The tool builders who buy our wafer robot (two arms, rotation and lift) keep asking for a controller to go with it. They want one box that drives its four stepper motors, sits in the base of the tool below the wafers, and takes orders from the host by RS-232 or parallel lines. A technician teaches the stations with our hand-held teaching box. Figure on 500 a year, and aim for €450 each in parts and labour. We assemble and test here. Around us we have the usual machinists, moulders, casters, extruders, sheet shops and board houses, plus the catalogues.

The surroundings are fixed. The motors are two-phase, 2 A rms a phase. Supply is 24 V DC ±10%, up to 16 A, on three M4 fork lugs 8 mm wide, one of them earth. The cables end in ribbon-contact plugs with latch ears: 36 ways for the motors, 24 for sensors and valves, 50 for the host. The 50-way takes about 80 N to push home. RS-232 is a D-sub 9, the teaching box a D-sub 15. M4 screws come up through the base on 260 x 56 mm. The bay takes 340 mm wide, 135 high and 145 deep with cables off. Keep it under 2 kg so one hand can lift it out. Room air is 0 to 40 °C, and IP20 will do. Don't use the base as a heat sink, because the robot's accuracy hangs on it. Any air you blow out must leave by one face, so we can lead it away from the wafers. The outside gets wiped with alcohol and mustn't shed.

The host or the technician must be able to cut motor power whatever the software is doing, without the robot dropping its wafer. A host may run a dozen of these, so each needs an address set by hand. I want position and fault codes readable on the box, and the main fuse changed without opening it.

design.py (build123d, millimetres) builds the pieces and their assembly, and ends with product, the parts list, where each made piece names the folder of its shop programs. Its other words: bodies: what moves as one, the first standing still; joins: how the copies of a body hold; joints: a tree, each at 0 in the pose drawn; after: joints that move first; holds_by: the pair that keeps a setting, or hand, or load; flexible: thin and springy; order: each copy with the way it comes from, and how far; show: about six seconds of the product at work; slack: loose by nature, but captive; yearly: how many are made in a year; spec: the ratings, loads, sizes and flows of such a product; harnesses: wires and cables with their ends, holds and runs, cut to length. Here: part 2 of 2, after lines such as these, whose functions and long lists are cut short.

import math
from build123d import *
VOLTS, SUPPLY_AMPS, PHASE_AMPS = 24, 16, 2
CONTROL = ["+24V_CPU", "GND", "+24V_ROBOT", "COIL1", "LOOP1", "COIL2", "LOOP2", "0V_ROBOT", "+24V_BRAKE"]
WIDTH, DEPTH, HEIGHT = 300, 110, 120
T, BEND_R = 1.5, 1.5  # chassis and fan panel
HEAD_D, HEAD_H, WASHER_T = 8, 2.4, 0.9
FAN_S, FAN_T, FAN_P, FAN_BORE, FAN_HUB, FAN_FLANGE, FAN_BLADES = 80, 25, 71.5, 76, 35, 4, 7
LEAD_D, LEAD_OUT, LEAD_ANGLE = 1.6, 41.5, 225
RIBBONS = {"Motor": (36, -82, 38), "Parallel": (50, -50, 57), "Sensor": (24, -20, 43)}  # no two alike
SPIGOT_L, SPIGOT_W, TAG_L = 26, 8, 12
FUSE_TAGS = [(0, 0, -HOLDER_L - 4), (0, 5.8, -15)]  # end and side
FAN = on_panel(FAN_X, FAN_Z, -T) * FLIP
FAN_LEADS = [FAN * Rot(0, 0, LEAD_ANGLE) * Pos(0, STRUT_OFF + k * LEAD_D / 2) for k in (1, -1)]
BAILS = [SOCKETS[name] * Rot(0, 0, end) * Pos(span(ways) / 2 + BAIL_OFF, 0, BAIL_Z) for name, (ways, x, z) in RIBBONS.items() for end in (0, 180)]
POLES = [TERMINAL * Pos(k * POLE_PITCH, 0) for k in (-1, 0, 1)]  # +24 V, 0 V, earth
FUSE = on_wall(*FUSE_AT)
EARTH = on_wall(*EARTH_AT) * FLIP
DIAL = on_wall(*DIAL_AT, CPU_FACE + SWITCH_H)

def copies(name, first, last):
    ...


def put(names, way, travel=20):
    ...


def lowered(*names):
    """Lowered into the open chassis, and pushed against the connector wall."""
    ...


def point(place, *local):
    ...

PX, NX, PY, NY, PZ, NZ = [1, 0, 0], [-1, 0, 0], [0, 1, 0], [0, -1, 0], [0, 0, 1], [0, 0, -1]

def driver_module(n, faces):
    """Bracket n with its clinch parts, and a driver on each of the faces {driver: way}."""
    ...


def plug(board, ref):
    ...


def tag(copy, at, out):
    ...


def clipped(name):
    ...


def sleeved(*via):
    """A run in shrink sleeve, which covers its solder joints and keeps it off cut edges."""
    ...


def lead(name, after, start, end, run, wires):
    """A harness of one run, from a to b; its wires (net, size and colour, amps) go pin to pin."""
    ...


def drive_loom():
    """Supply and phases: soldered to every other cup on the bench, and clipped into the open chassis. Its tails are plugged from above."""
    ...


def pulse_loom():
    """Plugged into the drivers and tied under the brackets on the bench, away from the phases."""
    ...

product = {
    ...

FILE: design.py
    "joints": [
        {"name": "fan", "type": "hinge", "on": "case", "moves": "impeller", "at": point(FAN), "axis": PY},
        {"name": "address", "type": "hinge", "on": "case", "moves": "dial", "at": point(DIAL), "axis": PY,
         "holds_by": ["Switch rotor-1", "Code switch-1"]},  # the switch's own detent
        *[{"name": f"bail {k}", "type": "hinge", "on": "case", "moves": f"bail {k}", "at": point(place),
           "axis": list(place.y_axis.direction), "slack": True} for k, place in enumerate(BAILS, 1)],
    ],
    "order": [
        {"put": ["Chassis-1"]},
        put("Clinch nut-4", NZ), *[{"put": copies("Clinch nut", k, k + 2), "path": [[x, 0, 0], [0, -20, 0], [0, 0, 120]]} for k, x in ((5, 20), (8, -20))],
        put(copies("Clinch nut", 11, 12), PY), put(copies("Clinch nut", 13, 16), PZ), put(copies("Barrier nut", 1, 2), NY),
        put(copies("Power standoff", 1, 4) + copies("Clip stud", 3, 4), NZ), put(["Earth stud-1", *copies("Clip stud", 1, 2)], PY),
        put("Display filter-1", NY, 110), put(copies("CPU standoff", 1, 6), NY, 110), put(copies("Standoff screw", 1, 6), PY),
        # The wall places the sockets; the board goes onto their pins, and is soldered to them once it is screwed down
        *[lowered(f"{name} socket-1", *copies(f"{name} bail", 1, 2)) for name in ("Parallel", "Sensor")], put(copies("Pan screw", 23, 26), PY),
        lowered("Host socket-1", "Teaching socket-1"), put(copies("Jack screw", 1, 4), PY),
        {"group": "cpu", "steps": [
            {"put": ["CPU board-1"]},
            *[put([f"Digit-{k}", f"LED segments-{k}"], PY) for k in range(1, 9)],
            put(["Code switch-1", "Switch rotor-1", "Switch dial-1", "Power LED-1", "Alarm LED-1"], PY)]},
        lowered("@cpu"), put(copies("Standoff screw", 7, 12), NY, 110),
        put(["Barrier block-1", *copies("Barrier pole", 1, 3)], PY, 30), put(copies("Barrier screw", 1, 2), PY), put("Barrier lid-1", PY),
        put("Fuse holder-1", PY, 45), put("Holder nut-1", NY, 110), put("Fuse-1", PY, 35), put("Fuse cap-1", PY),
        lowered("Spring washer-5"), lowered("Nut-5"),
        {"put": ["Power board-1"], "path": [[0, 0, 3], [0, -8, 0], [0, 0, HEIGHT]]}, put(copies("Pan screw", 17, 20), PZ),
        lowered("Motor socket-1", *copies("Motor bail", 1, 2)), put(copies("Pan screw", 21, 22), PY),
        put(["Supply clip-1", "Drive clip-1"], NY, 110), put(copies("Clip nut", 1, 2), NY, 110),
        put(["Supply clip-2", "Outlet clip-1"], PZ, 120), put(copies("Clip nut", 3, 4), PZ, 120),
        driver_module(1, {1: NX}), driver_module(2, {2: NX}), driver_module(3, {3: NX, 4: PX}),
        {"group": "panel", "steps": [
            {"put": ["Fan panel-1"]}, put("Clinch nut-1", NZ), put("Clinch nut-2", PX), put("Clinch nut-3", NX),
            put(["Fan frame-1", "Fan rotor-1", "Red fan lead-1", "Black fan lead-1"], PY), put("Finger guard-1", NY),
            put(copies("Fan screw", 1, 4), NY, 45), put(copies("Spring washer", 1, 4), PY), put(copies("Nut", 1, 4), PY),
            *[put(f"@driver {n}", PY, 65) for n in (1, 2, 3)], put(copies("Case screw", 3, 8), NY)]},
        put("@panel", NY, 70), put(copies("Case screw", 1, 2), NY),
        put("Cover-1", PZ, 125), put(copies("Cover screw", 1, 2), PZ), put(copies("Cover screw", 3, 6), NX), put(copies("Cover screw", 7, 10), PX),
        put("Shorting plug-1", PY), put(copies("Plug screw", 1, 2), PY),
    ],
    "harnesses": [
        lead("Fuse lead", "Fuse cap-1", tag("Barrier pole-1", point(POLES[0], 0, 0, -TAG_L), NY),
             tag("Fuse holder-1", point(FUSE * Pos(2, -0.9, 2), *FUSE_TAGS[0]), PX), sleeved("a", 45, "b"), [("SUPPLY", "4 mm2 PTFE red", SUPPLY_AMPS)]),
        lead("Earth lead", "Fuse cap-1", tag("Barrier pole-3", point(POLES[2], 2, 0, 2 - TAG_L), NZ),
             {"on": "Earth stud-1", "by": "ring M4", "at": point(EARTH, 0, 0, T), "out": PZ, "row": NY}, sleeved("a", 34, "b"),
             [("PE", "4 mm2 PTFE green-yellow")]),
        {"name": "Supply", "after": "Pan screw-17",
         "ends": {"board": plug("Power board-1", "J1"), "fuse": tag("Fuse holder-1", point(FUSE * Pos(0, 0, 2), *FUSE_TAGS[1]), NZ),
                  "zero": tag("Barrier pole-2", point(POLES[1], 0, 0.4, 2 - TAG_L), NX)},
         "holds": {name: clipped(name) for name in ("inlet", "lane")},
         "runs": [["board", 54, "lane", 110, [-100, 30, 8], [-120, 40, 20], "inlet"], sleeved("inlet", 53, "fuse"), sleeved("inlet", 38, "zero")],
         "wires": [["VIN", "fuse.1", "board.1", "4 mm2 PTFE red", SUPPLY_AMPS], ["GND", "zero.1", "board.2", "4 mm2 PTFE black", SUPPLY_AMPS]]},
        lead("Control lead", "Pan screw-17", plug("Power board-1", "J3"), plug("CPU board-1", "J1"), ["a", 55, "b"],
             [(net.replace("0V_", "GND>0V_"), f"AWG24 {colour}", amps) for net, colour, amps in
              zip(CONTROL, ("red", "black", "orange", "white", "yellow", "grey", "violet", "blue", "brown"), (0.4, 0.5, 0.4, *4 * [0.04], 0.6, 0.3))]),
        lead("Fan", "Case screw-1", {"on": "Red fan lead-1", "by": "lead", "at": point(FAN_LEADS[0], LEAD_OUT, -LEAD_D / 2, FAN_T), "out": PY,
                                     "pins": {str(pin): point(place, LEAD_OUT, 0, FAN_T) for pin, place in enumerate(FAN_LEADS, 1)}},
             plug("CPU board-1", "J2"), ["a", 70, "b"], [("+24V_CPU", "AWG24 red", 0.1), ("GND", "AWG24 black", 0.1)]),
        drive_loom(),
        pulse_loom(),
    ],
    "spec": {"size": [WIDTH + 2 * HEAD_H, None, HEIGHT + HEAD_H], "grams": 2000, "volts": VOLTS, "watts": VOLTS * SUPPLY_AMPS, "ip": 20,
             "range_c": [0, 40], "loads": [{"on": "Parallel socket-1", "newtons": 80, "way": NY}],  # pushing its plug home
             "mates": [["Fan panel-1", f"holes {FAN_P}"], ["Clinch nut-13", "M4"], ["Host socket-1", "D-sub 9"], ["Teaching socket-1", "D-sub 15"],
                       *[[f"{name} socket-1", f"ribbon contact {ways}"] for name, (ways, x, z) in RIBBONS.items()]]},
    "show": [
        {"move": {"address": 180}, "seconds": 1},
        {"move": {f"bail {k}": 30 for k in range(1, 7)}, "seconds": 0.6},
        {"move": {f"bail {k}": 0 for k in range(1, 7)}, "seconds": 0.6},
        {"light": True, "seconds": 0.8},
        {"move": {"fan": 2160}, "seconds": 3, "steady": True},
    ],
}
